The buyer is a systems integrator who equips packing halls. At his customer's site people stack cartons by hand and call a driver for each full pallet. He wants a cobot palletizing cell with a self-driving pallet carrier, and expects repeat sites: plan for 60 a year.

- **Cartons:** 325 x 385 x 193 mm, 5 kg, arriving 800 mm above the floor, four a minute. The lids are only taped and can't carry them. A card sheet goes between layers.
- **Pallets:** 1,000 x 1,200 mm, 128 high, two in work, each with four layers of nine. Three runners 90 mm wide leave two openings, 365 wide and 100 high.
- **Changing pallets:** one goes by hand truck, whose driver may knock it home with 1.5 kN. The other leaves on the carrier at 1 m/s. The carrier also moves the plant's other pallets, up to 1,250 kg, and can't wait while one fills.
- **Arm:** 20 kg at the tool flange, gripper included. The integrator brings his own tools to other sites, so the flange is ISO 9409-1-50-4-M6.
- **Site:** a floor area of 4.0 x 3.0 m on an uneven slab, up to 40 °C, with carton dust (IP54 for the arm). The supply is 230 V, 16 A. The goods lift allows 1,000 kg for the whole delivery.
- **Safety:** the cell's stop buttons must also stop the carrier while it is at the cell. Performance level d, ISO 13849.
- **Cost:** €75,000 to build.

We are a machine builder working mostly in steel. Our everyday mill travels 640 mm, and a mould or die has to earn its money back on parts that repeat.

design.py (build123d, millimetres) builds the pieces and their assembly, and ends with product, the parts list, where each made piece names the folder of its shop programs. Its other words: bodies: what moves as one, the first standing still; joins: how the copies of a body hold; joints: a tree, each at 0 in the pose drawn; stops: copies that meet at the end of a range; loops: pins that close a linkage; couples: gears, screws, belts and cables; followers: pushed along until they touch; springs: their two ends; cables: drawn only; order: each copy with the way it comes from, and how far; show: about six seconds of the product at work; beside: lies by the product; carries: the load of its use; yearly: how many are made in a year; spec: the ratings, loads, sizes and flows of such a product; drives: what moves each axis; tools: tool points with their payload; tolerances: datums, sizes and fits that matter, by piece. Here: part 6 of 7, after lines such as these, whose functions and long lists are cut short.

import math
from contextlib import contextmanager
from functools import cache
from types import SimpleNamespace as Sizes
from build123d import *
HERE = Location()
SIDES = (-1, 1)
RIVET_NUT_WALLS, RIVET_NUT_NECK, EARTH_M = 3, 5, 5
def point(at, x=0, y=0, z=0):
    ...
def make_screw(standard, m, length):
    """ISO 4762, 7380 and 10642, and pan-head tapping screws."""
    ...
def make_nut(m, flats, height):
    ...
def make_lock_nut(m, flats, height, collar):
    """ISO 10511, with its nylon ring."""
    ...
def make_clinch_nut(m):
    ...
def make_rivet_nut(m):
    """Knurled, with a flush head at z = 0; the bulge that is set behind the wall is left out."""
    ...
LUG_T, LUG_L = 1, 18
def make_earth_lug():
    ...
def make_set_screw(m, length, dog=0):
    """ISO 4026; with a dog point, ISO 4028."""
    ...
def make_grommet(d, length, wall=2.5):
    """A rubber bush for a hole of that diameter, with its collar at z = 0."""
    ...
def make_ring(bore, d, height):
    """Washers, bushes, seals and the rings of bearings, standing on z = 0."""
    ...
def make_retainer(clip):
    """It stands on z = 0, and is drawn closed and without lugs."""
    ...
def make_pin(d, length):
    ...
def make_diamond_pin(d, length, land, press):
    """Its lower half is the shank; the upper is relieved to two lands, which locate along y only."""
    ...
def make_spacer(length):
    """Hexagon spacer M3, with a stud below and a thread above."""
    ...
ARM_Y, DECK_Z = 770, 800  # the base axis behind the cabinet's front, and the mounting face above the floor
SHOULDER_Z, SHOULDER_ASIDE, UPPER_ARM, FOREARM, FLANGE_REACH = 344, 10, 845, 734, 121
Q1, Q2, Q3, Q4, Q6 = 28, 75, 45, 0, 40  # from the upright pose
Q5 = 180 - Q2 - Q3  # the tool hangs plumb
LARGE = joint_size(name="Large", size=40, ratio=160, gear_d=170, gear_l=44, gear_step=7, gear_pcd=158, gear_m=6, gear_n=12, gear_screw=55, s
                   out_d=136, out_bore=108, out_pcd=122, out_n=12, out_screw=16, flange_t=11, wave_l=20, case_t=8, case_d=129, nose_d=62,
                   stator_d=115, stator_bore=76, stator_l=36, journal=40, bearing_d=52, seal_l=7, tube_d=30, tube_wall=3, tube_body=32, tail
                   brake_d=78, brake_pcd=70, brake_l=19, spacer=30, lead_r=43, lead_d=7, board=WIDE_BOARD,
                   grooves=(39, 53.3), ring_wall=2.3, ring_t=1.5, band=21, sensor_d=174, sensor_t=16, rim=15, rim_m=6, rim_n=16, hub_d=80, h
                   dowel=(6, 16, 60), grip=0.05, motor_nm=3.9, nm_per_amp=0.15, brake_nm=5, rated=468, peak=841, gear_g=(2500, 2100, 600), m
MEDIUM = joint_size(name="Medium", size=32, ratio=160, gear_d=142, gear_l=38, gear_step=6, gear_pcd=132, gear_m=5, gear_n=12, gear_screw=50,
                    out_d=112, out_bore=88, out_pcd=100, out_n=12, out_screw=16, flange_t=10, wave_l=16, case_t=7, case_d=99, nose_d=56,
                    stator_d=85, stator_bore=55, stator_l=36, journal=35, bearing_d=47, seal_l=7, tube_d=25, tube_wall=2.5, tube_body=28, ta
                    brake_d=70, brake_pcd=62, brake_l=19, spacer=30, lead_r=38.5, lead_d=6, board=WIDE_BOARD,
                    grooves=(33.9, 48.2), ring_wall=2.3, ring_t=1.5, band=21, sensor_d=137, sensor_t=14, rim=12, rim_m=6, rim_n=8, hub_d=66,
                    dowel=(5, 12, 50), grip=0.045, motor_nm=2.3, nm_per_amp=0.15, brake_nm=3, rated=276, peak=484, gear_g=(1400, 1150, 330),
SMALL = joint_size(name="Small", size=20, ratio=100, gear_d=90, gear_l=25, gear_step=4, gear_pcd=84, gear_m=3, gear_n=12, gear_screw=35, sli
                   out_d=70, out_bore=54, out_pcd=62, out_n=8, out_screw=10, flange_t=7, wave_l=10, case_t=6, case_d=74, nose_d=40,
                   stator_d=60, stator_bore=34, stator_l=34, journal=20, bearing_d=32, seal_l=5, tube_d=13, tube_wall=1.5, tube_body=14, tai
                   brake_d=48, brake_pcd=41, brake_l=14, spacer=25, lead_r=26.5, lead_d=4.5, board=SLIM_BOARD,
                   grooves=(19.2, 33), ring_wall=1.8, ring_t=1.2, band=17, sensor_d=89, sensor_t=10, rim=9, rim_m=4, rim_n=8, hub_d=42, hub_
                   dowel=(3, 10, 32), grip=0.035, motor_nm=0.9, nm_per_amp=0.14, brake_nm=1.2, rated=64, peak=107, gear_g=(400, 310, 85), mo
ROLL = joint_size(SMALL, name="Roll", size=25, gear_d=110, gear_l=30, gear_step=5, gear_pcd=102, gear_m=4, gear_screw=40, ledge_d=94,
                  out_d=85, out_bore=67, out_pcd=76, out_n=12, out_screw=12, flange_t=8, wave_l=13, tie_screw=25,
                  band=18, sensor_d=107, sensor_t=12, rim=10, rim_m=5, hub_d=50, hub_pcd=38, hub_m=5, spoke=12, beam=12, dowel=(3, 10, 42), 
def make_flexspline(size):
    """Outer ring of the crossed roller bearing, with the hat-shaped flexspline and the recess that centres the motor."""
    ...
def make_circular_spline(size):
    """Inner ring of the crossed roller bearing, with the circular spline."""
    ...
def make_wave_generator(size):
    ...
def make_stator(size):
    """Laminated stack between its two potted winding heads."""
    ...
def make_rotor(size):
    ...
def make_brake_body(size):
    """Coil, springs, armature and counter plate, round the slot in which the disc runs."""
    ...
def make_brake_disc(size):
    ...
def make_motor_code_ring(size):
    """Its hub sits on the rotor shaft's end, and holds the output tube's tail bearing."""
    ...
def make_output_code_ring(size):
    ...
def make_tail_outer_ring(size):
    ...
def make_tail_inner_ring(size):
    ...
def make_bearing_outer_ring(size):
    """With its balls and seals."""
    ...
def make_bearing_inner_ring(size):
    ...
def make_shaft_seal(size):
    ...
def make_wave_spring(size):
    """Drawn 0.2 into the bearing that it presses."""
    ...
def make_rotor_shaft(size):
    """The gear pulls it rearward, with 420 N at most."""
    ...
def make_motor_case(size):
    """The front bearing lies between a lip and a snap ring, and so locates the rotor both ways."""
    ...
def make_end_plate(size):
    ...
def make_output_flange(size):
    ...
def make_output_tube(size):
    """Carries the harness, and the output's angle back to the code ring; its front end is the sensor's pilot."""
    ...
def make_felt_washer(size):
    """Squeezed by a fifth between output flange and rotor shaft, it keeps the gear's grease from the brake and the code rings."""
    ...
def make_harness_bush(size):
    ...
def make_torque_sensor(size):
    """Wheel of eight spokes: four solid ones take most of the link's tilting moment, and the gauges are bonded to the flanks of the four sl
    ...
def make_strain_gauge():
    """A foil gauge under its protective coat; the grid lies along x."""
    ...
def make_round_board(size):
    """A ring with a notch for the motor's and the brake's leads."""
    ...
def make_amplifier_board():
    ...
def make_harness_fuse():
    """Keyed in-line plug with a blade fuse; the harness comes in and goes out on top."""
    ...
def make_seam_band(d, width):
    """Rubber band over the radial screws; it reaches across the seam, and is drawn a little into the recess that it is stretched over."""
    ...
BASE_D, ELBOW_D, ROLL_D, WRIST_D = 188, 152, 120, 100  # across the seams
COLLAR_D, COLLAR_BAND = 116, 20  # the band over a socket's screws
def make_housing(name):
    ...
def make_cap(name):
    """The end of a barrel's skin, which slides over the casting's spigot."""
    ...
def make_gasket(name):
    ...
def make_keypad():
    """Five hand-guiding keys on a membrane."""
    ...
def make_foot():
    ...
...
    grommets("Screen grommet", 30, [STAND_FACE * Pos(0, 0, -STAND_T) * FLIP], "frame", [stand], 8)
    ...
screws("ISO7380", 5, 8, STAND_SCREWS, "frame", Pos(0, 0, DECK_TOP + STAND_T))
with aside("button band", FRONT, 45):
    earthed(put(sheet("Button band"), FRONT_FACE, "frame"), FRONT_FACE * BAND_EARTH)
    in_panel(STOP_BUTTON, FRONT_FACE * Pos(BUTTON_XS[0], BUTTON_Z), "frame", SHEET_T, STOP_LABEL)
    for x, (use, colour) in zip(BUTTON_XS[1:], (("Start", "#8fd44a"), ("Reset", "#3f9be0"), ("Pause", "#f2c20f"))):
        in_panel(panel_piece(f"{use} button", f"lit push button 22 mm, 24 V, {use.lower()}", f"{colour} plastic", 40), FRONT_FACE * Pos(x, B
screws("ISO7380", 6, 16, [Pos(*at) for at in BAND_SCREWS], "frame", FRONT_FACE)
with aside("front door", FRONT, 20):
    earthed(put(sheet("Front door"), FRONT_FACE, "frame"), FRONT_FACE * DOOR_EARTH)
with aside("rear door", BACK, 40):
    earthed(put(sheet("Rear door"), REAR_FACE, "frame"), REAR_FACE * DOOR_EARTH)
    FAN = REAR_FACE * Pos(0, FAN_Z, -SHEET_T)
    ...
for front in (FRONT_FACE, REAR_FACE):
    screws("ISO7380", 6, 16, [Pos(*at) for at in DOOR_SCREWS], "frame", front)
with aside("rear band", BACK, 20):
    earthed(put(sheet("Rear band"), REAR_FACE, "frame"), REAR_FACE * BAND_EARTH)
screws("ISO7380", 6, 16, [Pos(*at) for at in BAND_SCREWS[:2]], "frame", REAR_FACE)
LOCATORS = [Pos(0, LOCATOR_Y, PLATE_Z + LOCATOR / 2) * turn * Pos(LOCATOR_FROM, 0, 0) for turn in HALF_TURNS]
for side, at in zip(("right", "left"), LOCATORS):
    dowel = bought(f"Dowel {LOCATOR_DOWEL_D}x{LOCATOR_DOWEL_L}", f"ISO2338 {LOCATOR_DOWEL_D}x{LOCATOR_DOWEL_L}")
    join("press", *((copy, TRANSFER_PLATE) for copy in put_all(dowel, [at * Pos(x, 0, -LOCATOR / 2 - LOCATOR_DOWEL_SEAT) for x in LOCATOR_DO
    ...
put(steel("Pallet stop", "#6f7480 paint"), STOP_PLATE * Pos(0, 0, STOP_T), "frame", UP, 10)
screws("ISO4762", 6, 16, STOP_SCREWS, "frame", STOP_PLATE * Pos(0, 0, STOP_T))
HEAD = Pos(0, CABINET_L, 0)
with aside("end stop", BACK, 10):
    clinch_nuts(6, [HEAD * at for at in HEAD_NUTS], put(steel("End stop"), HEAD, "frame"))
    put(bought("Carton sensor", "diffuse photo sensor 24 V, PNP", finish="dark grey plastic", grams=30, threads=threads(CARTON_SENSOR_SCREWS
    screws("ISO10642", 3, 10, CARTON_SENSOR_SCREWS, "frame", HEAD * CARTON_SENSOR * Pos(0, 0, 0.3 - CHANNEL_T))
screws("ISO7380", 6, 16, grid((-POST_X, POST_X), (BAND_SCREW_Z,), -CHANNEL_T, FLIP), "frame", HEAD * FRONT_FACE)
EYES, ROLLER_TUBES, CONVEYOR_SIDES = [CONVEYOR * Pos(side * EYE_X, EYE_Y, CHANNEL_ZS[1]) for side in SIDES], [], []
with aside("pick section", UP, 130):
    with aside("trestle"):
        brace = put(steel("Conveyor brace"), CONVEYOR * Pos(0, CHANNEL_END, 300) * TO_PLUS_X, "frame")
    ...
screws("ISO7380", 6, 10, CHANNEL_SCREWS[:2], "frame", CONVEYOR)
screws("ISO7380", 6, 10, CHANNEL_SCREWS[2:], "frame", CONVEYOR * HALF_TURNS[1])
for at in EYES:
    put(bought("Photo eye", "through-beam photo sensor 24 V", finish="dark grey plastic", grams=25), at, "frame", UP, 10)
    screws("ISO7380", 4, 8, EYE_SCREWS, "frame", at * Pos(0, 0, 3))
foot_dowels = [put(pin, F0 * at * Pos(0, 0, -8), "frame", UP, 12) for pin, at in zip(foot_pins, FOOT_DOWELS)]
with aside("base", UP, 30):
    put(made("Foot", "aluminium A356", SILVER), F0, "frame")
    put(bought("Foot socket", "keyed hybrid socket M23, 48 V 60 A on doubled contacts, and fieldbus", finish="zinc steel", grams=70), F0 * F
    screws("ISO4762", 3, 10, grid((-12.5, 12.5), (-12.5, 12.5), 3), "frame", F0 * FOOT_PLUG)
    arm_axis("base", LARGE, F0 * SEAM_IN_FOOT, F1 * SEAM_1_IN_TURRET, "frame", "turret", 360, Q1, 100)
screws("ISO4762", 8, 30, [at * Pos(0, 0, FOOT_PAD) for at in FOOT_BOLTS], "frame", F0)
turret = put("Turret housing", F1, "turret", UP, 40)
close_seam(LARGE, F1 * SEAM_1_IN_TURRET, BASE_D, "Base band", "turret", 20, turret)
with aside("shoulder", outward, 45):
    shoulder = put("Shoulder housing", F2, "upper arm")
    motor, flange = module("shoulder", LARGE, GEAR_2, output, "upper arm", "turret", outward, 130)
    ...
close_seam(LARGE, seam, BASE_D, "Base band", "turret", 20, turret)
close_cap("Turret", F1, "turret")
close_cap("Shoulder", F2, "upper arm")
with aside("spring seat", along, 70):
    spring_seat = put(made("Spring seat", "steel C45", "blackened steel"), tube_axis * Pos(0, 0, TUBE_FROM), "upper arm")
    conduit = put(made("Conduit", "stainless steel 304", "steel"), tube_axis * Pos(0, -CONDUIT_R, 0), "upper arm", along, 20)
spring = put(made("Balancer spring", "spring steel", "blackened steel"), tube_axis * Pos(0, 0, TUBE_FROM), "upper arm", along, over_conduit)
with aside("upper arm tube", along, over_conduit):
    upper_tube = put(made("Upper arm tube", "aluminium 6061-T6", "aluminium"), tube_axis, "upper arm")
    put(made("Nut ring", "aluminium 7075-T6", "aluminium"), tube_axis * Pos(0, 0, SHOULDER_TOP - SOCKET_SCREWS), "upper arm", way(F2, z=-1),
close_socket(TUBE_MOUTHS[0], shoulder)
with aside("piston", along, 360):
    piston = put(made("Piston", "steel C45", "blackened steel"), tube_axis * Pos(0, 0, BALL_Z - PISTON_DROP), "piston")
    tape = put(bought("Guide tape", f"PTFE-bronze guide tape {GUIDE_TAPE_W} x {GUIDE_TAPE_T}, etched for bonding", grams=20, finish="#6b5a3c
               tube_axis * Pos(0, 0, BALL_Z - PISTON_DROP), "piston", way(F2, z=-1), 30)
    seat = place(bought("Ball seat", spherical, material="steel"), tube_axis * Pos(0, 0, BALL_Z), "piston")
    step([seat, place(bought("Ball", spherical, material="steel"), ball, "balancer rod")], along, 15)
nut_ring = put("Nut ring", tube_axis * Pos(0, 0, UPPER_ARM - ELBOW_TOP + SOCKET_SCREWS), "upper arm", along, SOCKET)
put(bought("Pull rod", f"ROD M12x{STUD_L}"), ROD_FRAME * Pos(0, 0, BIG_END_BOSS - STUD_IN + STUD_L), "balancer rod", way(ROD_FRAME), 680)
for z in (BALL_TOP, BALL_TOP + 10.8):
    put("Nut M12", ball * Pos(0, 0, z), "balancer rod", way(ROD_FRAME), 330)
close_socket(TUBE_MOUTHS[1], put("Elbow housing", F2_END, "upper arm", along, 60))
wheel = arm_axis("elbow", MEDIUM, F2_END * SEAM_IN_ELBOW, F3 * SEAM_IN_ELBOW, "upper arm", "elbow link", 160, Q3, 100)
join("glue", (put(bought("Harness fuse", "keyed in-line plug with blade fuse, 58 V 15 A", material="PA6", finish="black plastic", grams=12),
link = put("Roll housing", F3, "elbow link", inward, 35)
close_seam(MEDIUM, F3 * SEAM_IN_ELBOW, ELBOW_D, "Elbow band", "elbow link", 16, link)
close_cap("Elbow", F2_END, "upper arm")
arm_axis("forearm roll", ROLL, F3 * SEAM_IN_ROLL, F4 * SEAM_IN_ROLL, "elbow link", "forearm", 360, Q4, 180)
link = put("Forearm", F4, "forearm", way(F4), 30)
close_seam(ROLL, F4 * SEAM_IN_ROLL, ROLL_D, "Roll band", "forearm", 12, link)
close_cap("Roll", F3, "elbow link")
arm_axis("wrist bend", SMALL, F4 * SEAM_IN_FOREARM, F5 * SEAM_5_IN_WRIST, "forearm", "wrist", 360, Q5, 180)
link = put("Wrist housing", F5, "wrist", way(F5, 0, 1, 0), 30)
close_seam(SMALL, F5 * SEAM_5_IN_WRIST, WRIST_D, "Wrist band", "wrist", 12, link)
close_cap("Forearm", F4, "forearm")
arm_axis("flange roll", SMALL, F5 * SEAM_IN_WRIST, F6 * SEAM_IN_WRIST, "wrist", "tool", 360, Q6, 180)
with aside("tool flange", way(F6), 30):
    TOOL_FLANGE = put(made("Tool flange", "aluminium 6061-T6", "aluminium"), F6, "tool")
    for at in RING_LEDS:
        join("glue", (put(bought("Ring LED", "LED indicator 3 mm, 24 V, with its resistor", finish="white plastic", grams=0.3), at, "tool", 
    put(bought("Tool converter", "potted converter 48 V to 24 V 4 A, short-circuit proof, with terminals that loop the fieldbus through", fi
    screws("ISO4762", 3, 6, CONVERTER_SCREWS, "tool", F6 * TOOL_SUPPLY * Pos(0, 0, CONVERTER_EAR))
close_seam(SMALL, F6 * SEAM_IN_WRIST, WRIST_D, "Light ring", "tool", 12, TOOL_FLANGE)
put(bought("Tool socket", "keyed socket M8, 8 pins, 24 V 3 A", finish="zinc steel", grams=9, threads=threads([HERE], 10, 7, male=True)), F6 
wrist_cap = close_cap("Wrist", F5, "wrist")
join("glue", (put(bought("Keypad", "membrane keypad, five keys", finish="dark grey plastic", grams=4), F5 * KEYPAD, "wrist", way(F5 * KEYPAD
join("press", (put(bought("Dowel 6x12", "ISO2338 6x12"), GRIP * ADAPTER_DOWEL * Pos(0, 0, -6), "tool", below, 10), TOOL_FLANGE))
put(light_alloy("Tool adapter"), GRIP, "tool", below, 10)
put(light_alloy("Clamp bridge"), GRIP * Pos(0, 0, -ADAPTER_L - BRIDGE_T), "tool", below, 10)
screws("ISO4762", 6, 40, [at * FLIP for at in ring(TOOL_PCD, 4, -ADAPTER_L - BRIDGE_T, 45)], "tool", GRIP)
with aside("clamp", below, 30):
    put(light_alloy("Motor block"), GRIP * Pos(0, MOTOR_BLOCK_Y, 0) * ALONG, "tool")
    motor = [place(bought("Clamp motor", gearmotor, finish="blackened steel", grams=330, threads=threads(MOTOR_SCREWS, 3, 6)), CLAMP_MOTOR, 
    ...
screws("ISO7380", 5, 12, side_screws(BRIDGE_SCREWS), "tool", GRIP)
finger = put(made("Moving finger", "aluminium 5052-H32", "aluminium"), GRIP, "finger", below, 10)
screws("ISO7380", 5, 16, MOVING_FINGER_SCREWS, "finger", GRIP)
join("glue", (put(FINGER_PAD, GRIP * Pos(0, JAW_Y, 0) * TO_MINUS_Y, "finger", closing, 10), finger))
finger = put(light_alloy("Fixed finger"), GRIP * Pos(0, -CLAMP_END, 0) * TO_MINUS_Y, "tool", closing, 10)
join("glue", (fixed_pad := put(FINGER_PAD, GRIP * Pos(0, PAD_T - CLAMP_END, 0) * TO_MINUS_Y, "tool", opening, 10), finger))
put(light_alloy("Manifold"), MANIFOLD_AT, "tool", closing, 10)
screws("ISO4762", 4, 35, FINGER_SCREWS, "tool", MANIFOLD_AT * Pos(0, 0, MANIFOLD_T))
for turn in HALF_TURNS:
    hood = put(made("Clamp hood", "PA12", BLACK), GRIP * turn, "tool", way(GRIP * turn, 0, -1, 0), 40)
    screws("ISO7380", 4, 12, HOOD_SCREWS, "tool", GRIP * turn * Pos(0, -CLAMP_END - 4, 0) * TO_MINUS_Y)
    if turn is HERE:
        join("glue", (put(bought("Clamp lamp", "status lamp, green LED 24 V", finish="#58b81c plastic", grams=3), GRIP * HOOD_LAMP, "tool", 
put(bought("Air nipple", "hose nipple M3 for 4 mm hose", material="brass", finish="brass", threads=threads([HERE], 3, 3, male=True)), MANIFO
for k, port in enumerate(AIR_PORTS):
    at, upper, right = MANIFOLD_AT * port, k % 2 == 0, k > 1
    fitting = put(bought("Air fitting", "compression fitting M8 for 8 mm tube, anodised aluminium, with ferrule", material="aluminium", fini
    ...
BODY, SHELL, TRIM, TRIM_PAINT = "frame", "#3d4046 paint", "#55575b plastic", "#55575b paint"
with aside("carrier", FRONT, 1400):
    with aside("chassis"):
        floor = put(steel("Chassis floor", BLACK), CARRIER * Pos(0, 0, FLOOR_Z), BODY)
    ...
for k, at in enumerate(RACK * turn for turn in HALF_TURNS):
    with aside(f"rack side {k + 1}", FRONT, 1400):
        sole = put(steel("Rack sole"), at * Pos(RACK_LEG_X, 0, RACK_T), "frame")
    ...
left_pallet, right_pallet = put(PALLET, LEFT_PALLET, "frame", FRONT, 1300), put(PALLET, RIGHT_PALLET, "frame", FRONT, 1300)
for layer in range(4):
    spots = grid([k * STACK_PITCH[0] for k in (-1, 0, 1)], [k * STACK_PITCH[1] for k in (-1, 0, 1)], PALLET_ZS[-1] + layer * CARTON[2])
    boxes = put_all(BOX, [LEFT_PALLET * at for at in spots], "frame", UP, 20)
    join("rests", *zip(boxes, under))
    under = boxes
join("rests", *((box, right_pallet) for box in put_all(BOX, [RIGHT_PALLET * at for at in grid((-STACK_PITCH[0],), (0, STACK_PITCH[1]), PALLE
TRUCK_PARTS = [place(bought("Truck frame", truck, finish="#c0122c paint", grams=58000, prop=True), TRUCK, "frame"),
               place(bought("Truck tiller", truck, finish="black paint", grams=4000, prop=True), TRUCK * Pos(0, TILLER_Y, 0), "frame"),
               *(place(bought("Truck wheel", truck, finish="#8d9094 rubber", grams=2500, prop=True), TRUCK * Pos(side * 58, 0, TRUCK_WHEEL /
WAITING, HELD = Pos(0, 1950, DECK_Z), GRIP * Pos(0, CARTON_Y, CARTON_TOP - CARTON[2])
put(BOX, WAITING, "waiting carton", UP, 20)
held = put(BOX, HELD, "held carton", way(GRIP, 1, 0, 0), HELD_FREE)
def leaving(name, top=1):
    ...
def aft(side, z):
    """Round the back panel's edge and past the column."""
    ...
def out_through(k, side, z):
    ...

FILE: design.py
for d, x, source, bend, colour in ((8, -2, "Cell computer", [(-100, 200, 450), (-60, 240, 660)], "black"), (4, 4.2, "Safety relay", [(10, 290, 660)], "yellow")):
    cable(d, leaving(source), via("frame", HERE, *bend), via("frame", Pos(*SCREEN_HOLE), (x, 0, 760, UP), (x, 0, DECK_TOP + 26, UP)), via("frame", STAND_FACE, (x, 0, 0, UP)), finish=f"{colour} rubber")
for x, (source, z) in zip(BUTTON_XS, (("Safety relay", 600), ("Terminals", 430)) * 2):
    cable(4, leaving(source), via("frame", HERE, (0.4 * x, 170, z), (x, 75, BUTTON_Z - 15), (x, 32, BUTTON_Z, FRONT)), finish="grey rubber")
cable(4, leaving("Terminals"), via("frame", HERE, (30, 190, 410)), via("frame", KNOBS[1], (0, 20, 560), (0, 0, DECK_TOP - 29, UP)), finish="grey rubber")
cable(4, leaving("Terminals"), aft(1, 380), via("frame", HERE, (170, 1300, 540), (60, 1565, FAN_Z, LEFT)))
cable(6, leaving("Roller contactor"), via("frame", HERE, (-15, 280, 385, RIGHT)), out_through(0, 1, 360), via("frame", HERE, (200, 1700, 420), (275, 1900, 690)), via("frame", CONVEYOR * ROLLERS[MOTOR_ROLLER - 1], (10, -25, 280), (0, 0, CABINET_HALF + 10, DOWN)))
cable(4, leaving("Terminals"), out_through(0, 1, 352), via("frame", HERE, (130, 1660, 420), (0, CABINET_L + 13, 670, UP)), via("frame", HEAD * CARTON_SENSOR, (0, 15, 10, FRONT)))
for side, eye, locator in zip(SIDES, EYES, LOCATORS[::-1]):
    cable(4, leaving("Terminals"), via("frame", HERE, (40 + side * 70, 300, 398)), out_through(1, side, 400), via("frame", HERE, (side * 150, 1690, 420), (side * 272, 1800, 690)), via("frame", eye, (side * 24, -80, -40), (side * 24, -10, 15), (side * 9, 0, 20, (-side, 0, 0))))
    cable(4, leaving("Terminals"), via("frame", HERE, (40 + side * 70, 300, 390)), out_through(1, side, 392), via("frame", HERE, (side * 130, 1640, 215), (side * 275, 1570, 240)),
          via("frame", locator, (LOCATOR_SCREWS[0], 0, 45, DOWN), (LOCATOR_SCREWS[0], 0, 24, DOWN), (LOCATOR_SCREWS[0] + 30, 0, 0, RIGHT), (LOCATOR_END - 25, 0, 0, RIGHT), (LOCATOR_END, 0, 18, UP)))

# Earth: the mains lead's core runs on to the terminals, and from there a wire goes to each lug
EARTH_WAYS = {"Transfer plate-1": (-1, []), "Back panel-1": (-1, []), "Front door-1": (1, via("frame", HERE, (20, 170, 410))), "Button band-1": (1, via("frame", HERE, (10, 170, 430), (0, 80, 690))),
              "Deck-1": (1, via("frame", HERE, (-30, 300, 386, LEFT)) + aft(-1, 395)[:2]), "Side panel-1": (1, aft(1, 410)[:2] + via("frame", HERE, (195, 690, PANEL_MID))),
              "Side panel-2": (1, via("frame", HERE, (-30, 294, 390, LEFT)) + aft(-1, 402)[:2] + via("frame", HERE, (-195, 690, PANEL_MID))),
              "Rear door-1": (1, aft(1, 420) + via("frame", HERE, (185, 1470, 350))), "Rear band-1": (1, aft(1, 430) + via("frame", HERE, (170, 1150, 600), (20, 1490, 700)))}
for panel, (top, stretch) in EARTH_WAYS.items():
    cable(3.5, leaving("Terminals", top), stretch, via("frame", EARTH_LUGS[panel], (0, LUG_L + 30, 16), (0, LUG_L, 2, FRONT)), finish="#9bc21f rubber")
cable(2.5, leaving("Terminals"), via("frame", HERE, (-30, 300, 392)), out_through(2, -1, 384)[:-1], finish="#9bc21f rubber")


# Carrier
def from_drawer(name, dx=0):
    _, _, _, h, _, x, y = DRAWER_GEAR[name]
    return via(BODY, TRAY, (x + dx, y, TRAY_T + h, UP))


def to_corner(sx, sy, z):
    """Through the bulkheads if need be, and out through a long web."""
    rear = [(sx * 60, 160, z - 20, FRONT), (sx * 60, -160, z - 20, FRONT)] * (sy < 0)
    return via(BODY, CARRIER, *rear, (sx * 150, sy * 490, z), (sx * WEB_X, sy * (WEB_WAYS[1] - 5), z, (sx, 0, 0)))


def behind_web(device, dz):
    """From inside the chassis, out through the rear cable way, to the back of a device."""
    sx = math.copysign(1, (CARRIER.inverse() * device).position.X)
    return via(BODY, CARRIER, (sx * 170, -WEB_WAYS[1] + 10, CABLE_Z + dz), (sx * WEB_X, -WEB_WAYS[1] - 10, CABLE_Z + dz, (sx, 0, 0)), (sx * 275, -550, CABLE_Z + dz, FRONT), (sx * 247, -BATTERY_PANEL_Y, CABLE_Z + dz, (-sx, 0, 0)))


cable(10, via(BODY, CARRIER, (-60, -440, FLOOR_Z + 125, UP)), behind_web(BATTERY_SWITCH, -5), finish="#d9822b rubber")
cable(10, backwards(behind_web(BATTERY_SWITCH, 5)), via(BODY, CARRIER, (-20, -160, 205, BACK), (-20, 160, 205, BACK)), backwards(from_drawer("Safety controller", 10)), finish="#d9822b rubber")
cable(8, via(BODY, CARRIER, (60, -440, FLOOR_Z + 125, UP), (70, -160, 184, BACK), (70, 150, 186, BACK), (70, 177, 159, DOWN), (70, 177, FLOOR_Z + 31, DOWN), (70, 203, FLOOR_Z + 5, BACK)),
      via(BODY, CHARGER, (40, -CONTACT_HALF[1], 5, BACK)), finish="#d9822b rubber")
for d, a, b, dx, colour in ((10, "Safety controller", "Wheel controller", -10, "#d9822b"), (6, "Safety controller", "Converter", 20, "#d9822b"), (6, "Converter", "Carrier computer", 0, "black"),
                            (6, "Carrier computer", "Safety controller", 0, "black"), (6, "Carrier computer", "Wheel controller", -20, "black"),
                            (5, "Converter", "Signal driver", -50, "black"), (4, "Carrier computer", "Signal driver", -60, "grey")):
    (_, p, _), (_, q, _) = from_drawer(a, dx)[0], from_drawer(b, dx)[0]
    cable(d, from_drawer(a, dx), via(BODY, HERE, ((p.X + q.X) / 2, (p.Y + q.Y) / 2, 132 + 6 * d)), backwards(from_drawer(b, dx)), finish=f"{colour} rubber")
cable(4, via(BODY, CARRIER, (100, -440, FLOOR_Z + 125, UP)), behind_web(BRAKE_RELEASE, -6), finish="#d9822b rubber")
cable(3, backwards(behind_web(BRAKE_RELEASE, -2)), via(BODY, CARRIER, (40, -160, 240, BACK), (40, 160, 240, BACK)), backwards(from_drawer("Safety controller", 60)), finish="yellow rubber")
for device, source, colour in ((SOUNDER, "Signal driver", "black"), (RECEIVER, "Safety controller", "yellow")):
    cable(4, from_drawer(source, -10), via(BODY, device, (0, 0, -75, UP), (0, 0, -32, UP)), finish=f"{colour} rubber")
for x, source in zip(CONTROL_XS, ("Safety controller", "Safety controller", "Carrier computer")):
    cable(3, from_drawer(source, -60), to_corner(-1, -1, CABLE_Z + 8), via(BODY, CONTROLS, (x, 0, -55, UP), (x, 0, -32, UP)), finish="grey rubber")

for side, name, lift in zip(SIDES, ("left", "right"), LIFTS):
    cable(4, backwards(behind_web(BRAKE_RELEASE, 4 + 2 * side)), via(BODY, CARRIER, (side * 25, -160, 195, BACK), (side * 12, -70, 150)), via(f"{name} bogie", CARRIER, (side * 64, -22, WHEEL_D / 2, (side, 0, 0))), finish="red rubber")
    cable(11, from_drawer("Wheel controller", 20 * side), via(BODY, CARRIER, (side * 30, 160, 190, FRONT), (side * 12, 60, 140)), via(f"{name} bogie", CARRIER, (side * 64, 0, WHEEL_D / 2, (side, 0, 0))), finish="#d9822b rubber")
    aft_of_wheels = [(110, 160, 225, FRONT), (110, -160, 225, FRONT)] * (side > 0)
    cable(7, from_drawer("Wheel controller", 45 + 10 * side), via(BODY, CARRIER, *aft_of_wheels or [(-60, 270, 220)]),
          via(BODY, CARRIER * lift * LIFT_LEAD, (0, 0, UNDER_DECK - 10, UP), (0, 0, CARRIER_DECK + ACTUATOR_Z - 26, UP)))
    cable(4, from_drawer("Carrier computer", 20 * side), via(BODY, CARRIER, (side * 45, 590, 150, BACK), (side * 45, CARRIER_Y - SKIN_INSET, 108, BACK)))
for k, (at, (sx, sy)) in enumerate(zip(PLAIN_CORNERS + SCANNER_CORNERS, ((1, 1), (-1, -1), (-1, 1), (1, -1)))):
    (button, lamps), corner = hood_fittings(k // 2), CARRIER * at
    cable(5, from_drawer("Safety controller", 30 * sx), to_corner(sx, sy, CABLE_Z), via(BODY, corner * button, (0, 0, -31, UP)), finish="yellow rubber")
    cable(3, from_drawer("Signal driver", 30 * sx), to_corner(sx, sy, CABLE_Z + 12), via(BODY, corner * lamps[1], (0, 0, -30, UP), (0, 0, 0, UP)))
    across = [(x, y, z) if k < 2 else (y, x, z) for x, y, z in ((65, 95, 285), (95, 65, 285), (165, 80, 278))]
    cable(3, via(BODY, corner * lamps[1], (0, 0, 0, DOWN)), via(BODY, corner, *across), via(BODY, corner * lamps[0], (0, 6, -14), (0, 0, 0, UP)))
    if k > 1:
        cable(6, from_drawer("Safety controller", 50 * sx), to_corner(sx, sy, CABLE_Z - 10), via(BODY, corner * SCANNER_AT, (-36.8, -36.8, 240, (1, 1, 0))))
    near, far = (corner * PROXIMITY[(face + k // 2) % 2] for face in (1, 0))
    cable(3, from_drawer("Carrier computer", 60 * sx), to_corner(sx, sy, CABLE_Z - 16), via(BODY, CARRIER, (sx * SHELF_LEAD[0], sy * SHELF_LEAD[1], SHELF_Z + 12, DOWN), (sx * SHELF_LEAD[0], sy * SHELF_LEAD[1], 140, DOWN),
          (sx * 236, sy * 570, 75), (sx * 280, sy * 646, 52), (sx * 345, sy * 650, 50, (sx, 0, 0))), via(BODY, near, (0, 0, -COVER_WALL - 5, UP)))
    cable(3, via(BODY, near, (0, 0, -COVER_WALL - 5, DOWN)), via(BODY, corner, (178, 178, 50)), via(BODY, far, (0, 0, -COVER_WALL - 5, UP)))
for k, (name, at, _) in enumerate(HATCHES):
    sx, sy = ((1, 0), (-1, 0), (0, 1), (0, -1))[k]
    route = [(sx * 150, WEB_WAYS[0], CABLE_Z), (sx * WEB_X, WEB_WAYS[0], CABLE_Z, (sx, 0, 0)), (sx * RIB_WAY_X, WEB_YS[0], CABLE_Z, FRONT)] if sx else [(90, 160, 235, FRONT), (90, -160, 235, FRONT)] * (sy < 0)
    cable(3, from_drawer("Signal driver", 50), via(BODY, CARRIER, *route), via(BODY, at * STRIP_LEAD, (-25, 0, 25), (0, 0, -HATCH_T, DOWN)))


def carrying(x, y, z):
    y -= CARTON_Y
    r, height = math.hypot(x, y - ARM_Y), z + CARTON[2] - CARTON_TOP + FLANGE_REACH - DECK_Z - SHOULDER_Z
    out = math.sqrt(r**2 - SHOULDER_ASIDE**2)
    elbow = math.acos((out**2 + height**2 - UPPER_ARM**2 - FOREARM**2) / (2 * UPPER_ARM * FOREARM))
    shoulder = math.atan2(out, height) - math.atan2(FOREARM * math.sin(elbow), UPPER_ARM + FOREARM * math.cos(elbow))
    q1, q2, q3 = (math.degrees(q) for q in (math.atan2(y - ARM_Y, x) + math.asin(SHOULDER_ASIDE / r), shoulder, elbow))
    turns = {"base": q1 - Q1, "shoulder": q2 - Q2, "elbow": q3 - Q3, "wrist bend": 180 - q2 - q3 - Q5, "flange roll": q1 - Q6}
    return {name: round(turn, 2) for name, turn in turns.items()}


UNDER_PALLET = 80  # of the actuators' stroke: the lids stand 1 under the pallet, and the rest of it lifts the pallet 35 off the rack
NEXT_PLACE = point(RIGHT_PALLET, -STACK_PITCH[0], -STACK_PITCH[1], PALLET_ZS[-1])
SHOW = [
    {"move": carrying(*point(HELD)[:2], 1050), "seconds": 1.2},
    {"move": {**carrying(0, 1790, 1160), "forearm roll": 14, "left lift": UNDER_PALLET, "right lift": UNDER_PALLET, f"roller {MOTOR_ROLLER}": 540}, "seconds": 3.5},
    {"move": {**carrying(*NEXT_PLACE[:2], NEXT_PLACE[2] + 420), "forearm roll": 0, "left lift": 0, "right lift": 0}, "seconds": 3.5},
    *({"move": carrying(*NEXT_PLACE[:2], NEXT_PLACE[2] + above), "seconds": 0.3, "steady": True} for above in (300, 210, 170, 130, 90, 45, 0.5)),
    {"move": {"clamp": RELEASE}, "seconds": 0.5},
]


def copies(piece, shape):
    return [at * shape for at in PLACES[piece]]


if __name__ == "__main__":
    assembly = Compound(children=[
        *copies("Transfer plate", make_transfer_plate()),  # Transfer plate
        *copies("Base rail", make_section("Base rail")),  # Base rail
        *copies("Base cross rail", make_section("Base cross rail")),  # Base cross rail
        *copies("Column", make_section("Column")),  # Column
        *copies("Gusset", make_gusset()),  # Gusset
        *copies("Arm plate", make_arm_plate()),  # Arm plate
        *copies("Post", make_section("Post")),  # Post
        *copies("Cabinet cross rail", make_section("Cabinet cross rail")),  # Cabinet cross rail
        *copies("Top rail", make_section("Top rail")),  # Top rail
        *copies("Rivet nut M6", make_rivet_nut(6)),  # Rivet nut M6
        *copies("Lock nut M16", make_nut(16, 24, 14.8)),  # Lock nut M16
        *copies("Levelling foot", make_levelling_foot()),  # Levelling foot
        *copies("Rail foot", make_levelling_foot(RAIL_FOOT_TOP)),  # Rail foot
        *copies("Controller", make_controller()),  # Controller
        *copies("Cap screw M6x12", make_screw("ISO4762", 6, 12)),  # Cap screw M6x12
        *copies("Back panel", make_back_panel()),  # Back panel
        *copies("Clinch nut", make_clinch_nut(5)),  # Clinch nut
        *copies("Earth stud", make_pin(EARTH_M, 12)),  # Earth stud
        *copies("Earth lug", make_earth_lug()),  # Earth lug
        *copies("Lock nut M5", make_lock_nut(5, 8, 4.7, 6.2)),  # Lock nut M5
        *copies("Cap screw M5x12", make_screw("ISO4762", 5, 12)),  # Cap screw M5x12
        *copies("DIN rail", make_din_rail()),  # DIN rail
        *copies("Cell computer", make_din_device("Cell computer")),  # Cell computer
        *copies("Terminals", make_din_device("Terminals")),  # Terminals
        *copies("Roller contactor", make_din_device("Roller contactor")),  # Roller contactor
        *copies("Button screw M5x8", make_screw("ISO7380", 5, 8)),  # Button screw M5x8
        *copies("Breaker", make_din_device("Breaker")),  # Breaker
        *copies("Power supply", make_din_device("Power supply")),  # Power supply
        *copies("Safety relay", make_din_device("Safety relay")),  # Safety relay
        *copies("Contactor", make_din_device("Contactor")),  # Contactor
        *copies("Side panel", make_side_panel()),  # Side panel
        *copies("Button screw M6x16", make_screw("ISO7380", 6, 16)),  # Button screw M6x16
        *copies("Deck", make_deck()),  # Deck
        *copies("Knob bezel", make_knob_bezel()),  # Knob bezel
        *copies("Knob", make_knob()),  # Knob
        *copies("Panel nut", make_ring(22, 29, 6)),  # Panel nut
        *copies("Cable gland", make_cable_gland()),  # Cable gland
        *copies("Screen stand", make_screen_stand()),  # Screen stand
        *copies("Screen grommet", make_grommet(30, STAND_T)),  # Screen grommet
        *copies("Screen rest", make_screen_rest()),  # Screen rest
        *copies("Screen", make_screen()),  # Screen
        *copies("Screen glass", make_screen_glass()),  # Screen glass
        *copies("Stop label", make_ring(22.2, 46, 1)),  # Stop label
        *copies("Stop button", make_stop_button()),  # Stop button
        *copies("Cap screw M4x10", make_screw("ISO4762", 4, 10)),  # Cap screw M4x10
        *copies("Button band", make_button_band()),  # Button band
        *copies("Start button", make_button()),  # Start button
        *copies("Reset button", make_button()),  # Reset button
        *copies("Pause button", make_button()),  # Pause button
        *copies("Front door", make_front_door()),  # Front door
        *copies("Rear door", make_rear_door()),  # Rear door
        *copies("Main switch", make_knob()),  # Main switch
        *copies("Fan", make_fan()),  # Fan
        *copies("Stop transmitter", make_puck()),  # Stop transmitter
        *copies("Button screw M4x12", make_screw("ISO7380", 4, 12)),  # Button screw M4x12
        *copies("Rear band", make_rear_band()),  # Rear band
        *copies("Dowel 12x24", make_pin(LOCATOR_DOWEL_D, LOCATOR_DOWEL_L)),  # Dowel 12x24
        *copies("Pallet locator", make_pallet_locator()),  # Pallet locator
        *copies("Back stop", make_back_stop()),  # Back stop
        *copies("Cap screw M8x16", make_screw("ISO4762", 8, 16)),  # Cap screw M8x16
        *copies("Cap screw M8x20", make_screw("ISO4762", 8, 20)),  # Cap screw M8x20
        *copies("Large grommet", make_grommet(16, SOLE_T + CARRIER_DECK_T + 2)),  # Large grommet
        *copies("Pallet sensor", make_pallet_sensor()),  # Pallet sensor
        *copies("Nut M12", make_nut(12, 18, 10.8)),  # Nut M12
        *copies("Pallet stop", make_pallet_stop()),  # Pallet stop
        *copies("Cap screw M6x16", make_screw("ISO4762", 6, 16)),  # Cap screw M6x16
        *copies("End stop", make_end_stop()),  # End stop
        *copies("Clinch nut M6", make_clinch_nut(6)),  # Clinch nut M6
        *copies("Carton sensor", make_carton_sensor()),  # Carton sensor
        *copies("Countersunk screw M3x10", make_screw("ISO10642", 3, 10)),  # Countersunk screw M3x10
        *copies("Conveyor brace", make_section("Conveyor brace")),  # Conveyor brace
        *copies("Conveyor leg", make_section("Conveyor leg")),  # Conveyor leg
        *copies("Leg sole", make_leg_sole()),  # Leg sole
        *copies("Conveyor side", make_conveyor_side()),  # Conveyor side
        *copies("Roller axle", make_roller_axle()),  # Roller axle
        *copies("Roller", make_roller()),  # Roller
        *copies("Motor roller axle", make_roller_axle()),  # Motor roller axle
        *copies("Motor roller", make_roller()),  # Motor roller
        *copies("Round belt", make_round_belt()),  # Round belt
        *copies("Clinch nut M4", make_clinch_nut(4)),  # Clinch nut M4
        *copies("Button screw M6x10", make_screw("ISO7380", 6, 10)),  # Button screw M6x10
        *copies("Photo eye", make_photo_eye()),  # Photo eye
        *copies("Button screw M4x8", make_screw("ISO7380", 4, 8)),  # Button screw M4x8
        *copies("Dowel 6x16", make_pin(6, 16)),  # Dowel 6x16
        *copies("Diamond pin", make_diamond_pin(6, 16, 1, 0.02)),  # Diamond pin
        *copies("Foot", make_foot()),  # Foot
        *copies("Cap screw M8x30", make_screw("ISO4762", 8, 30)),  # Cap screw M8x30
        *copies("Foot socket", make_foot_socket()),  # Foot socket
        *copies("Cap screw M3x10", make_screw("ISO4762", 3, 10)),  # Cap screw M3x10
        *copies("Large motor case", make_motor_case("Large")),  # Large motor case
        *copies("Large bearing outer ring", make_bearing_outer_ring("Large")),  # Large bearing outer ring
        *copies("Large bearing inner ring", make_bearing_inner_ring("Large")),  # Large bearing inner ring
        *copies("Large bore ring", make_retainer(LARGE.bore_ring)),  # Large bore ring
        *copies("Large shaft ring", make_retainer(LARGE.shaft_ring)),  # Large shaft ring
        *copies("Large stator", make_stator("Large")),  # Large stator
        *copies("Large rotor shaft", make_rotor_shaft("Large")),  # Large rotor shaft
        *copies("Large rotor", make_rotor("Large")),  # Large rotor
        *copies("Large wave spring", make_wave_spring("Large")),  # Large wave spring
        *copies("Large end plate", make_end_plate("Large")),  # Large end plate
        *copies("Cap screw M3x16", make_screw("ISO4762", 3, 16)),  # Cap screw M3x16
        *copies("Large shaft seal", make_shaft_seal("Large")),  # Large shaft seal
        *copies("Large flexspline", make_flexspline("Large")),  # Large flexspline
        *copies("Large circular spline", make_circular_spline("Large")),  # Large circular spline
        *copies("Large wave generator", make_wave_generator("Large")),  # Large wave generator
        *copies("Cap screw M3x40", make_screw("ISO4762", 3, 40)),  # Cap screw M3x40
        *copies("Large brake", make_brake_body("Large")),  # Large brake
        *copies("Large brake disc", make_brake_disc("Large")),  # Large brake disc
        *copies("Cap screw M3x20", make_screw("ISO4762", 3, 20)),  # Cap screw M3x20

        *copies("Large output flange", make_output_flange("Large")),  # Large output flange
        *copies("Large output tube", make_output_tube("Large")),  # Large output tube
        *copies("Large felt washer", make_felt_washer("Large")),  # Large felt washer
        *copies("Large motor code ring", make_motor_code_ring("Large")),  # Large motor code ring
        *copies("Large tail outer ring", make_tail_outer_ring("Large")),  # Large tail outer ring
        *copies("Large tail inner ring", make_tail_inner_ring("Large")),  # Large tail inner ring
        *copies("Large output code ring", make_output_code_ring("Large")),  # Large output code ring
        *copies("Spacer M3x30", make_spacer(30)),  # Spacer M3x30
        *copies("Wide reader board", make_round_board("Large")),  # Wide reader board
        *copies("Spacer M3x8", make_spacer(8)),  # Spacer M3x8
        *copies("Wide drive board", make_round_board("Large")),  # Wide drive board
        *copies("Cap screw M3x6", make_screw("ISO4762", 3, 6)),  # Cap screw M3x6
        *copies("Cap screw M6x55", make_screw("ISO4762", 6, 55)),  # Cap screw M6x55
        *copies("Large torque sensor", make_torque_sensor("Large")),  # Large torque sensor
        *copies("Strain gauge", make_strain_gauge()),  # Strain gauge
        *copies("Amplifier board", make_amplifier_board()),  # Amplifier board
        *copies("Large harness bush", make_harness_bush("Large")),  # Large harness bush
        *copies("Turret housing", make_housing("Turret")),  # Turret housing
        *copies("Countersunk screw M6x20", make_screw("ISO10642", 6, 20)),  # Countersunk screw M6x20
        *copies("Base band", make_seam_band(BASE_D, LARGE.band)),  # Base band
        *copies("Shoulder housing", make_housing("Shoulder")),  # Shoulder housing
        *copies("Shoulder fuse", make_harness_fuse()),  # Shoulder fuse
        *copies("Big end", make_big_end()),  # Big end
        *copies("Eccentric outer ring", make_eccentric_outer_ring()),  # Eccentric outer ring
        *copies("Eccentric inner ring", make_eccentric_inner_ring()),  # Eccentric inner ring
        *copies("Eccentric", make_eccentric()),  # Eccentric
        *copies("Journal ring", make_retainer(JOURNAL_RING)),  # Journal ring
        *copies("Big end ring", make_retainer(BIG_END_RING)),  # Big end ring
        *copies("Support outer ring", make_support_outer_ring()),  # Support outer ring
        *copies("Support inner ring", make_support_inner_ring()),  # Support inner ring
        *copies("Neck ring", make_retainer(NECK_RING)),  # Neck ring
        *copies("Support plate", make_support_plate()),  # Support plate
        *copies("Cap screw M8x100", make_screw("ISO4762", 8, 100)),  # Cap screw M8x100
        *copies("Turret cap", make_cap("Turret")),  # Turret cap
        *copies("Turret gasket", make_gasket("Turret")),  # Turret gasket
        *copies("Button screw M3x6", make_screw("ISO7380", 3, 6)),  # Button screw M3x6
        *copies("Shoulder cap", make_cap("Shoulder")),  # Shoulder cap
        *copies("Shoulder gasket", make_gasket("Shoulder")),  # Shoulder gasket
        *copies("Spring seat", make_spring_seat()),  # Spring seat
        *copies("Balancer spring", make_balancer_spring()),  # Balancer spring
        *copies("Upper arm tube", make_upper_tube()),  # Upper arm tube
        *copies("Nut ring", make_nut_ring()),  # Nut ring
        *copies("Countersunk screw M5x16", make_screw("ISO10642", 5, 16)),  # Countersunk screw M5x16
        *copies("Collar band", make_seam_band(COLLAR_D, COLLAR_BAND)),  # Collar band
        *copies("Piston", make_piston()),  # Piston
        *copies("Guide tape", make_guide_tape()),  # Guide tape
        *copies("Ball seat", make_ball_seat()),  # Ball seat
        *copies("Ball", make_ball()),  # Ball
        *copies("Pull rod", make_pull_rod()),  # Pull rod
        *copies("Conduit", make_conduit()),  # Conduit
        *copies("Elbow housing", make_housing("Elbow")),  # Elbow housing
        *copies("Medium motor case", make_motor_case("Medium")),  # Medium motor case
        *copies("Medium bearing outer ring", make_bearing_outer_ring("Medium")),  # Medium bearing outer ring
        *copies("Medium bearing inner ring", make_bearing_inner_ring("Medium")),  # Medium bearing inner ring
        *copies("Medium bore ring", make_retainer(MEDIUM.bore_ring)),  # Medium bore ring
        *copies("Medium shaft ring", make_retainer(MEDIUM.shaft_ring)),  # Medium shaft ring
        *copies("Medium stator", make_stator("Medium")),  # Medium stator
        *copies("Medium rotor shaft", make_rotor_shaft("Medium")),  # Medium rotor shaft
        *copies("Medium rotor", make_rotor("Medium")),  # Medium rotor
        *copies("Medium wave spring", make_wave_spring("Medium")),  # Medium wave spring
        *copies("Medium end plate", make_end_plate("Medium")),  # Medium end plate
        *copies("Medium shaft seal", make_shaft_seal("Medium")),  # Medium shaft seal
        *copies("Medium flexspline", make_flexspline("Medium")),  # Medium flexspline
        *copies("Medium circular spline", make_circular_spline("Medium")),  # Medium circular spline
        *copies("Medium wave generator", make_wave_generator("Medium")),  # Medium wave generator
        *copies("Medium brake", make_brake_body("Medium")),  # Medium brake
        *copies("Medium brake disc", make_brake_disc("Medium")),  # Medium brake disc
        *copies("Medium output flange", make_output_flange("Medium")),  # Medium output flange
        *copies("Medium output tube", make_output_tube("Medium")),  # Medium output tube
        *copies("Medium felt washer", make_felt_washer("Medium")),  # Medium felt washer
        *copies("Cap screw M5x16", make_screw("ISO4762", 5, 16)),  # Cap screw M5x16
        *copies("Medium motor code ring", make_motor_code_ring("Medium")),  # Medium motor code ring
        *copies("Medium tail outer ring", make_tail_outer_ring("Medium")),  # Medium tail outer ring
        *copies("Medium tail inner ring", make_tail_inner_ring("Medium")),  # Medium tail inner ring
        *copies("Medium output code ring", make_output_code_ring("Medium")),  # Medium output code ring
        *copies("Cap screw M5x50", make_screw("ISO4762", 5, 50)),  # Cap screw M5x50
        *copies("Dowel 5x12", make_pin(5, 12)),  # Dowel 5x12
        *copies("Medium torque sensor", make_torque_sensor("Medium")),  # Medium torque sensor
        *copies("Medium harness bush", make_harness_bush("Medium")),  # Medium harness bush
        *copies("Cap screw M6x25", make_screw("ISO4762", 6, 25)),  # Cap screw M6x25
        *copies("Harness fuse", make_harness_fuse()),  # Harness fuse
        *copies("Roll housing", make_housing("Roll")),  # Roll housing
        *copies("Countersunk screw M6x16", make_screw("ISO10642", 6, 16)),  # Countersunk screw M6x16
        *copies("Elbow band", make_seam_band(ELBOW_D, MEDIUM.band)),  # Elbow band
        *copies("Elbow cap", make_cap("Elbow")),  # Elbow cap
        *copies("Elbow gasket", make_gasket("Elbow")),  # Elbow gasket
        *copies("Roll motor case", make_motor_case("Roll")),  # Roll motor case
        *copies("Roll rotor shaft", make_rotor_shaft("Roll")),  # Roll rotor shaft
        *copies("Roll flexspline", make_flexspline("Roll")),  # Roll flexspline
        *copies("Roll circular spline", make_circular_spline("Roll")),  # Roll circular spline
        *copies("Roll wave generator", make_wave_generator("Roll")),  # Roll wave generator
        *copies("Roll output flange", make_output_flange("Roll")),  # Roll output flange
        *copies("Roll output tube", make_output_tube("Roll")),  # Roll output tube
        *copies("Roll torque sensor", make_torque_sensor("Roll")),  # Roll torque sensor
        *copies("Cap screw M3x25", make_screw("ISO4762", 3, 25)),  # Cap screw M3x25
        *copies("Cap screw M4x40", make_screw("ISO4762", 4, 40)),  # Cap screw M4x40
        *copies("Cap screw M5x20", make_screw("ISO4762", 5, 20)),  # Cap screw M5x20
        *copies("Small motor case", make_motor_case("Small")),  # Small motor case
        *copies("Small bearing outer ring", make_bearing_outer_ring("Small")),  # Small bearing outer ring
        *copies("Small bearing inner ring", make_bearing_inner_ring("Small")),  # Small bearing inner ring
        *copies("Small bore ring", make_retainer(SMALL.bore_ring)),  # Small bore ring
        *copies("Small shaft ring", make_retainer(SMALL.shaft_ring)),  # Small shaft ring
        *copies("Small stator", make_stator("Small")),  # Small stator
        *copies("Small rotor shaft", make_rotor_shaft("Small")),  # Small rotor shaft
        *copies("Small rotor", make_rotor("Small")),  # Small rotor
        *copies("Small wave spring", make_wave_spring("Small")),  # Small wave spring
        *copies("Small end plate", make_end_plate("Small")),  # Small end plate
        *copies("Small shaft seal", make_shaft_seal("Small")),  # Small shaft seal
        *copies("Small flexspline", make_flexspline("Small")),  # Small flexspline
        *copies("Small circular spline", make_circular_spline("Small")),  # Small circular spline
        *copies("Small wave generator", make_wave_generator("Small")),  # Small wave generator
        *copies("Small brake", make_brake_body("Small")),  # Small brake
        *copies("Small brake disc", make_brake_disc("Small")),  # Small brake disc
        *copies("Small output flange", make_output_flange("Small")),  # Small output flange
        *copies("Small output tube", make_output_tube("Small")),  # Small output tube
        *copies("Small felt washer", make_felt_washer("Small")),  # Small felt washer
        *copies("Small motor code ring", make_motor_code_ring("Small")),  # Small motor code ring
        *copies("Small tail outer ring", make_tail_outer_ring("Small")),  # Small tail outer ring
        *copies("Small tail inner ring", make_tail_inner_ring("Small")),  # Small tail inner ring
        *copies("Small output code ring", make_output_code_ring("Small")),  # Small output code ring
        *copies("Spacer M3x25", make_spacer(25)),  # Spacer M3x25
        *copies("Slim reader board", make_round_board("Small")),  # Slim reader board
        *copies("Slim drive board", make_round_board("Small")),  # Slim drive board
        *copies("Cap screw M3x35", make_screw("ISO4762", 3, 35)),  # Cap screw M3x35
        *copies("Dowel 3x10", make_pin(3, 10)),  # Dowel 3x10
        *copies("Small torque sensor", make_torque_sensor("Small")),  # Small torque sensor
        *copies("Small harness bush", make_harness_bush("Small")),  # Small harness bush
        *copies("Cap screw M4x20", make_screw("ISO4762", 4, 20)),  # Cap screw M4x20
        *copies("Forearm", make_housing("Forearm")),  # Forearm
        *copies("Roll band", make_seam_band(ROLL_D, ROLL.band)),  # Roll band
        *copies("Roll cap", make_cap("Roll")),  # Roll cap
        *copies("Roll gasket", make_gasket("Roll")),  # Roll gasket
        *copies("Wrist housing", make_housing("Wrist")),  # Wrist housing
        *copies("Countersunk screw M4x12", make_screw("ISO10642", 4, 12)),  # Countersunk screw M4x12
        *copies("Wrist band", make_seam_band(WRIST_D, SMALL.band)),  # Wrist band
        *copies("Forearm cap", make_cap("Forearm")),  # Forearm cap
        *copies("Forearm gasket", make_gasket("Forearm")),  # Forearm gasket
        *copies("Tool flange", make_tool_flange()),  # Tool flange
        *copies("Ring LED", make_ring_led()),  # Ring LED
        *copies("Tool converter", make_tool_converter()),  # Tool converter
        *copies("Light ring", make_seam_band(WRIST_D, SMALL.band)),  # Light ring
        *copies("Tool socket", make_tool_socket()),  # Tool socket
        *copies("Wrist cap", make_cap("Wrist")),  # Wrist cap
        *copies("Wrist gasket", make_gasket("Wrist")),  # Wrist gasket
        *copies("Keypad", make_keypad()),  # Keypad
        *copies("Dowel 6x12", make_pin(6, 12)),  # Dowel 6x12
        *copies("Tool adapter", make_tool_adapter()),  # Tool adapter
        *copies("Clamp bridge", make_clamp_bridge()),  # Clamp bridge
        *copies("Cap screw M6x40", make_screw("ISO4762", 6, 40)),  # Cap screw M6x40
        *copies("Motor block", make_motor_block()),  # Motor block
        *copies("Clamp motor", make_clamp_motor()),  # Clamp motor
        *copies("Clamp motor shaft", make_clamp_motor_shaft()),  # Clamp motor shaft
        *copies("Carriage", make_carriage()),  # Carriage
        *copies("Guide sleeve", make_guide_sleeve()),  # Guide sleeve
        *copies("Guide bush", make_ring(GUIDE_D, BUSH_D + 0.05, BUSH_L)),  # Guide bush
        *copies("Lead screw", make_lead_screw()),  # Lead screw
        *copies("Lead nut", make_lead_nut()),  # Lead nut
        *copies("Dog screw", make_set_screw(5, 8, 2.5)),  # Dog screw
        *copies("Set screw", make_set_screw(3, 3)),  # Set screw
        *copies("Guide rod", make_guide_rod()),  # Guide rod
        *copies("Clamp end", make_clamp_end()),  # Clamp end
        *copies("Thrust outer ring", make_thrust_outer_ring()),  # Thrust outer ring
        *copies("Thrust inner ring", make_thrust_inner_ring()),  # Thrust inner ring
        *copies("Clamp side", make_clamp_side()),  # Clamp side
        *copies("Vacuum valve", make_air_unit()),  # Vacuum valve
        *copies("Button screw M4x10", make_screw("ISO7380", 4, 10)),  # Button screw M4x10
        *copies("Vacuum pump", make_air_unit()),  # Vacuum pump
        *copies("Button screw M5x12", make_screw("ISO7380", 5, 12)),  # Button screw M5x12
        *copies("Moving finger", make_moving_finger()),  # Moving finger
        *copies("Button screw M5x16", make_screw("ISO7380", 5, 16)),  # Button screw M5x16
        *copies("Finger pad", make_finger_pad()),  # Finger pad
        *copies("Fixed finger", make_fixed_finger()),  # Fixed finger
        *copies("Manifold", make_manifold()),  # Manifold
        *copies("Cap screw M4x35", make_screw("ISO4762", 4, 35)),  # Cap screw M4x35
        *copies("Clamp hood", make_clamp_hood()),  # Clamp hood
        *copies("Clamp lamp", make_clamp_lamp()),  # Clamp lamp
        *copies("Air nipple", make_air_nipple()),  # Air nipple
        *copies("Air fitting", make_air_fitting()),  # Air fitting
        *copies("Bent cup tube", make_bent_cup_tube()),  # Bent cup tube
        *copies("Suction cup", make_suction_cup()),  # Suction cup
        *copies("Straight cup tube", make_ring(CUP_TUBE_D - 2, CUP_TUBE_D, STRAIGHT_TUBE)),  # Straight cup tube
        *copies("Chassis floor", make_chassis_floor()),  # Chassis floor
        *copies("Long web", make_long_web()),  # Long web
        *copies("Bulkhead", make_bulkhead()),  # Bulkhead
        *copies("Outrigger", make_outrigger()),  # Outrigger
        *copies("Inner cheek", make_bogie_cheek("Inner cheek")),  # Inner cheek
        *copies("Outer cheek", make_bogie_cheek("Outer cheek")),  # Outer cheek
        *copies("Wheel plate", make_wheel_plate()),  # Wheel plate
        *copies("Caster shelf", make_caster_shelf()),  # Caster shelf
        *copies("Side rail", make_section("Side rail")),  # Side rail
        *copies("End rail", make_section("End rail")),  # End rail
        *copies("Top beam", make_section("Top beam")),  # Top beam
        *copies("Rivet nut M8", make_rivet_nut(8)),  # Rivet nut M8
        *copies("Web grommet", make_grommet(CABLE_WAY_D, WEB_T + 2)),  # Web grommet
        *copies("Edge trim", make_edge_trim()),  # Edge trim
        *copies("Battery switch", make_rotary_switch()),  # Battery switch
        *copies("Brake release", make_rotary_switch()),  # Brake release
        *copies("Sounder", make_sounder()),  # Sounder
        *copies("Stop receiver", make_puck()),  # Stop receiver
        *copies("Charging contacts", make_charging_contacts()),  # Charging contacts
        *copies("Bogie beam", make_section("Bogie beam")),  # Bogie beam
        *copies("Bogie pad", make_bogie_pad()),  # Bogie pad
        *copies("Bogie hub", make_bogie_hub()),  # Bogie hub
        *copies("Bogie bush", make_bogie_bush()),  # Bogie bush
        *copies("Bogie shim", make_ring(AXLE_D + 0.1, 22, BOGIE_SHIM)),  # Bogie shim
        *copies("Bogie axle", make_bogie_axle()),  # Bogie axle
        *copies("Gearmotor", make_gearmotor()),  # Gearmotor
        *copies("Gearmotor hub", make_gearmotor_hub()),  # Gearmotor hub
        *copies("Cap screw M8x25", make_screw("ISO4762", 8, 25)),  # Cap screw M8x25
        *copies("Drive wheel", make_drive_wheel()),  # Drive wheel
        *copies("Battery", make_battery()),  # Battery
        *copies("Cap screw M6x10", make_screw("ISO4762", 6, 10)),  # Cap screw M6x10
        *copies("Drawer tray", make_drawer_tray()),  # Drawer tray
        *copies("Outer slide", make_outer_slide()),  # Outer slide
        *copies("Inner slide", make_inner_slide()),  # Inner slide
        *copies("Carrier computer", make_drawer_device("Carrier computer")),  # Carrier computer
        *copies("Safety controller", make_drawer_device("Safety controller")),  # Safety controller
        *copies("Wheel controller", make_drawer_device("Wheel controller")),  # Wheel controller
        *copies("Converter", make_drawer_device("Converter")),  # Converter
        *copies("Signal driver", make_drawer_device("Signal driver")),  # Signal driver
        *copies("Small grommet", make_grommet(10, SHELF_T + 2)),  # Small grommet
        *copies("Caster spacer", make_caster_spacer()),  # Caster spacer
        *copies("Cap screw M10x35", make_screw("ISO4762", 10, 35)),  # Cap screw M10x35
        *copies("Caster plate", make_caster_plate()),  # Caster plate
        *copies("Caster fork", make_caster_fork()),  # Caster fork
        *copies("Caster wheel", make_caster_wheel()),  # Caster wheel
        *copies("Cap screw M10x16", make_screw("ISO4762", 10, 16)),  # Cap screw M10x16
        *copies("Corner cover", make_corner_cover()),  # Corner cover
        *copies("Proximity sensor", make_proximity_sensor()),  # Proximity sensor
        *copies("Button screw M5x10", make_screw("ISO7380", 5, 10)),  # Button screw M5x10
        *copies("Side hatch", make_side_hatch()),  # Side hatch
        *copies("Long light strip", make_light_strip(440)),  # Long light strip
        *copies("Hatch latch", make_hatch_latch()),  # Hatch latch
        *copies("Front hatch", make_front_hatch()),  # Front hatch
        *copies("Short light strip", make_light_strip(220)),  # Short light strip
        *copies("Camera pod", make_camera_pod()),  # Camera pod
        *copies("Cap screw M4x12", make_screw("ISO4762", 4, 12)),  # Cap screw M4x12
        *copies("Lock nut M4", make_lock_nut(4, 7, 3.2, 5)),  # Lock nut M4
        *copies("Depth camera", make_depth_camera()),  # Depth camera
        *copies("Rear hatch", make_rear_hatch()),  # Rear hatch
        *copies("Carrier deck", make_carrier_deck()),  # Carrier deck
        *copies("Corner hood", make_hood(0)),  # Corner hood
        *copies("Signal lamp", make_signal_lamp()),  # Signal lamp
        *copies("Cap screw M5x10", make_screw("ISO4762", 5, 10)),  # Cap screw M5x10
        *copies("Panel hood", make_panel_hood()),  # Panel hood
        *copies("Legend plate", make_legend_plate()),  # Legend plate
        *copies("Resume button", make_small_button()),  # Resume button
        *copies("Mode key", make_key_switch()),  # Mode key
        *copies("Power button", make_small_button()),  # Power button
        *copies("Scanner hood", make_hood(1)),  # Scanner hood
        *copies("Scanner seat", make_scanner_seat()),  # Scanner seat
        *copies("Scanner", make_scanner()),  # Scanner
        *copies("Countersunk screw M5x20", make_screw("ISO10642", 5, 20)),  # Countersunk screw M5x20
        *copies("Countersunk screw M5x12", make_screw("ISO10642", 5, 12)),  # Countersunk screw M5x12
        *copies("Side rim", make_rim("Side rim")),  # Side rim
        *copies("Countersunk screw M5x35", make_screw("ISO10642", 5, 35)),  # Countersunk screw M5x35
        *copies("End rim", make_rim("End rim")),  # End rim
        *copies("Countersunk screw M8x20", make_screw("ISO10642", 8, 20)),  # Countersunk screw M8x20
        *copies("Deck pad", make_deck_pad()),  # Deck pad
        *copies("Access plate", make_access_plate()),  # Access plate
        *copies("Countersunk screw M3x6", make_screw("ISO10642", 3, 6)),  # Countersunk screw M3x6
        *copies("Lift sole", make_lift_sole()),  # Lift sole
        *copies("Lift cheek", make_lift_cheek()),  # Lift cheek
        *copies("Slideway", make_slideway()),  # Slideway
        *copies("Lift actuator", make_lift_actuator()),  # Lift actuator
        *copies("Lift plunger", make_lift_plunger()),  # Lift plunger
        *copies("Countersunk screw M8x25", make_screw("ISO10642", 8, 25)),  # Countersunk screw M8x25
        *copies("Lift yoke", make_lift_yoke()),  # Lift yoke
        *copies("Lift ramp", make_lift_ramp()),  # Lift ramp
        *copies("Cap screw M10x40", make_screw("ISO4762", 10, 40)),  # Cap screw M10x40
        *copies("Lift lid", make_lift_lid()),  # Lift lid
        *copies("Thrust washer", make_thrust_washer()),  # Thrust washer
        *copies("Track roller", make_ring(PIN_D + 0.03, TRACK_D, TRACK_W)),  # Track roller
        *copies("Roller spacer", make_roller_spacer()),  # Roller spacer
        *copies("Guide block", make_guide_block()),  # Guide block
        *copies("Countersunk screw M6x12", make_screw("ISO10642", 6, 12)),  # Countersunk screw M6x12
        *copies("Keeper screw", make_set_screw(6, 16)),  # Keeper screw
        *copies("Lift pin", make_lift_pin()),  # Lift pin
        *copies("Pin circlip", make_retainer(PIN_RING)),  # Pin circlip
        *copies("Lift nose", make_lift_nose()),  # Lift nose
        *copies("Rack sole", make_rack_sole()),  # Rack sole
        *copies("Rack leg", make_section("Rack leg")),  # Rack leg
        *copies("Rack cap", make_rack_cap()),  # Rack cap
        *copies("Rack shelf", make_rack_shelf()),  # Rack shelf
        *copies("Rack guide", make_rack_guide()),  # Rack guide
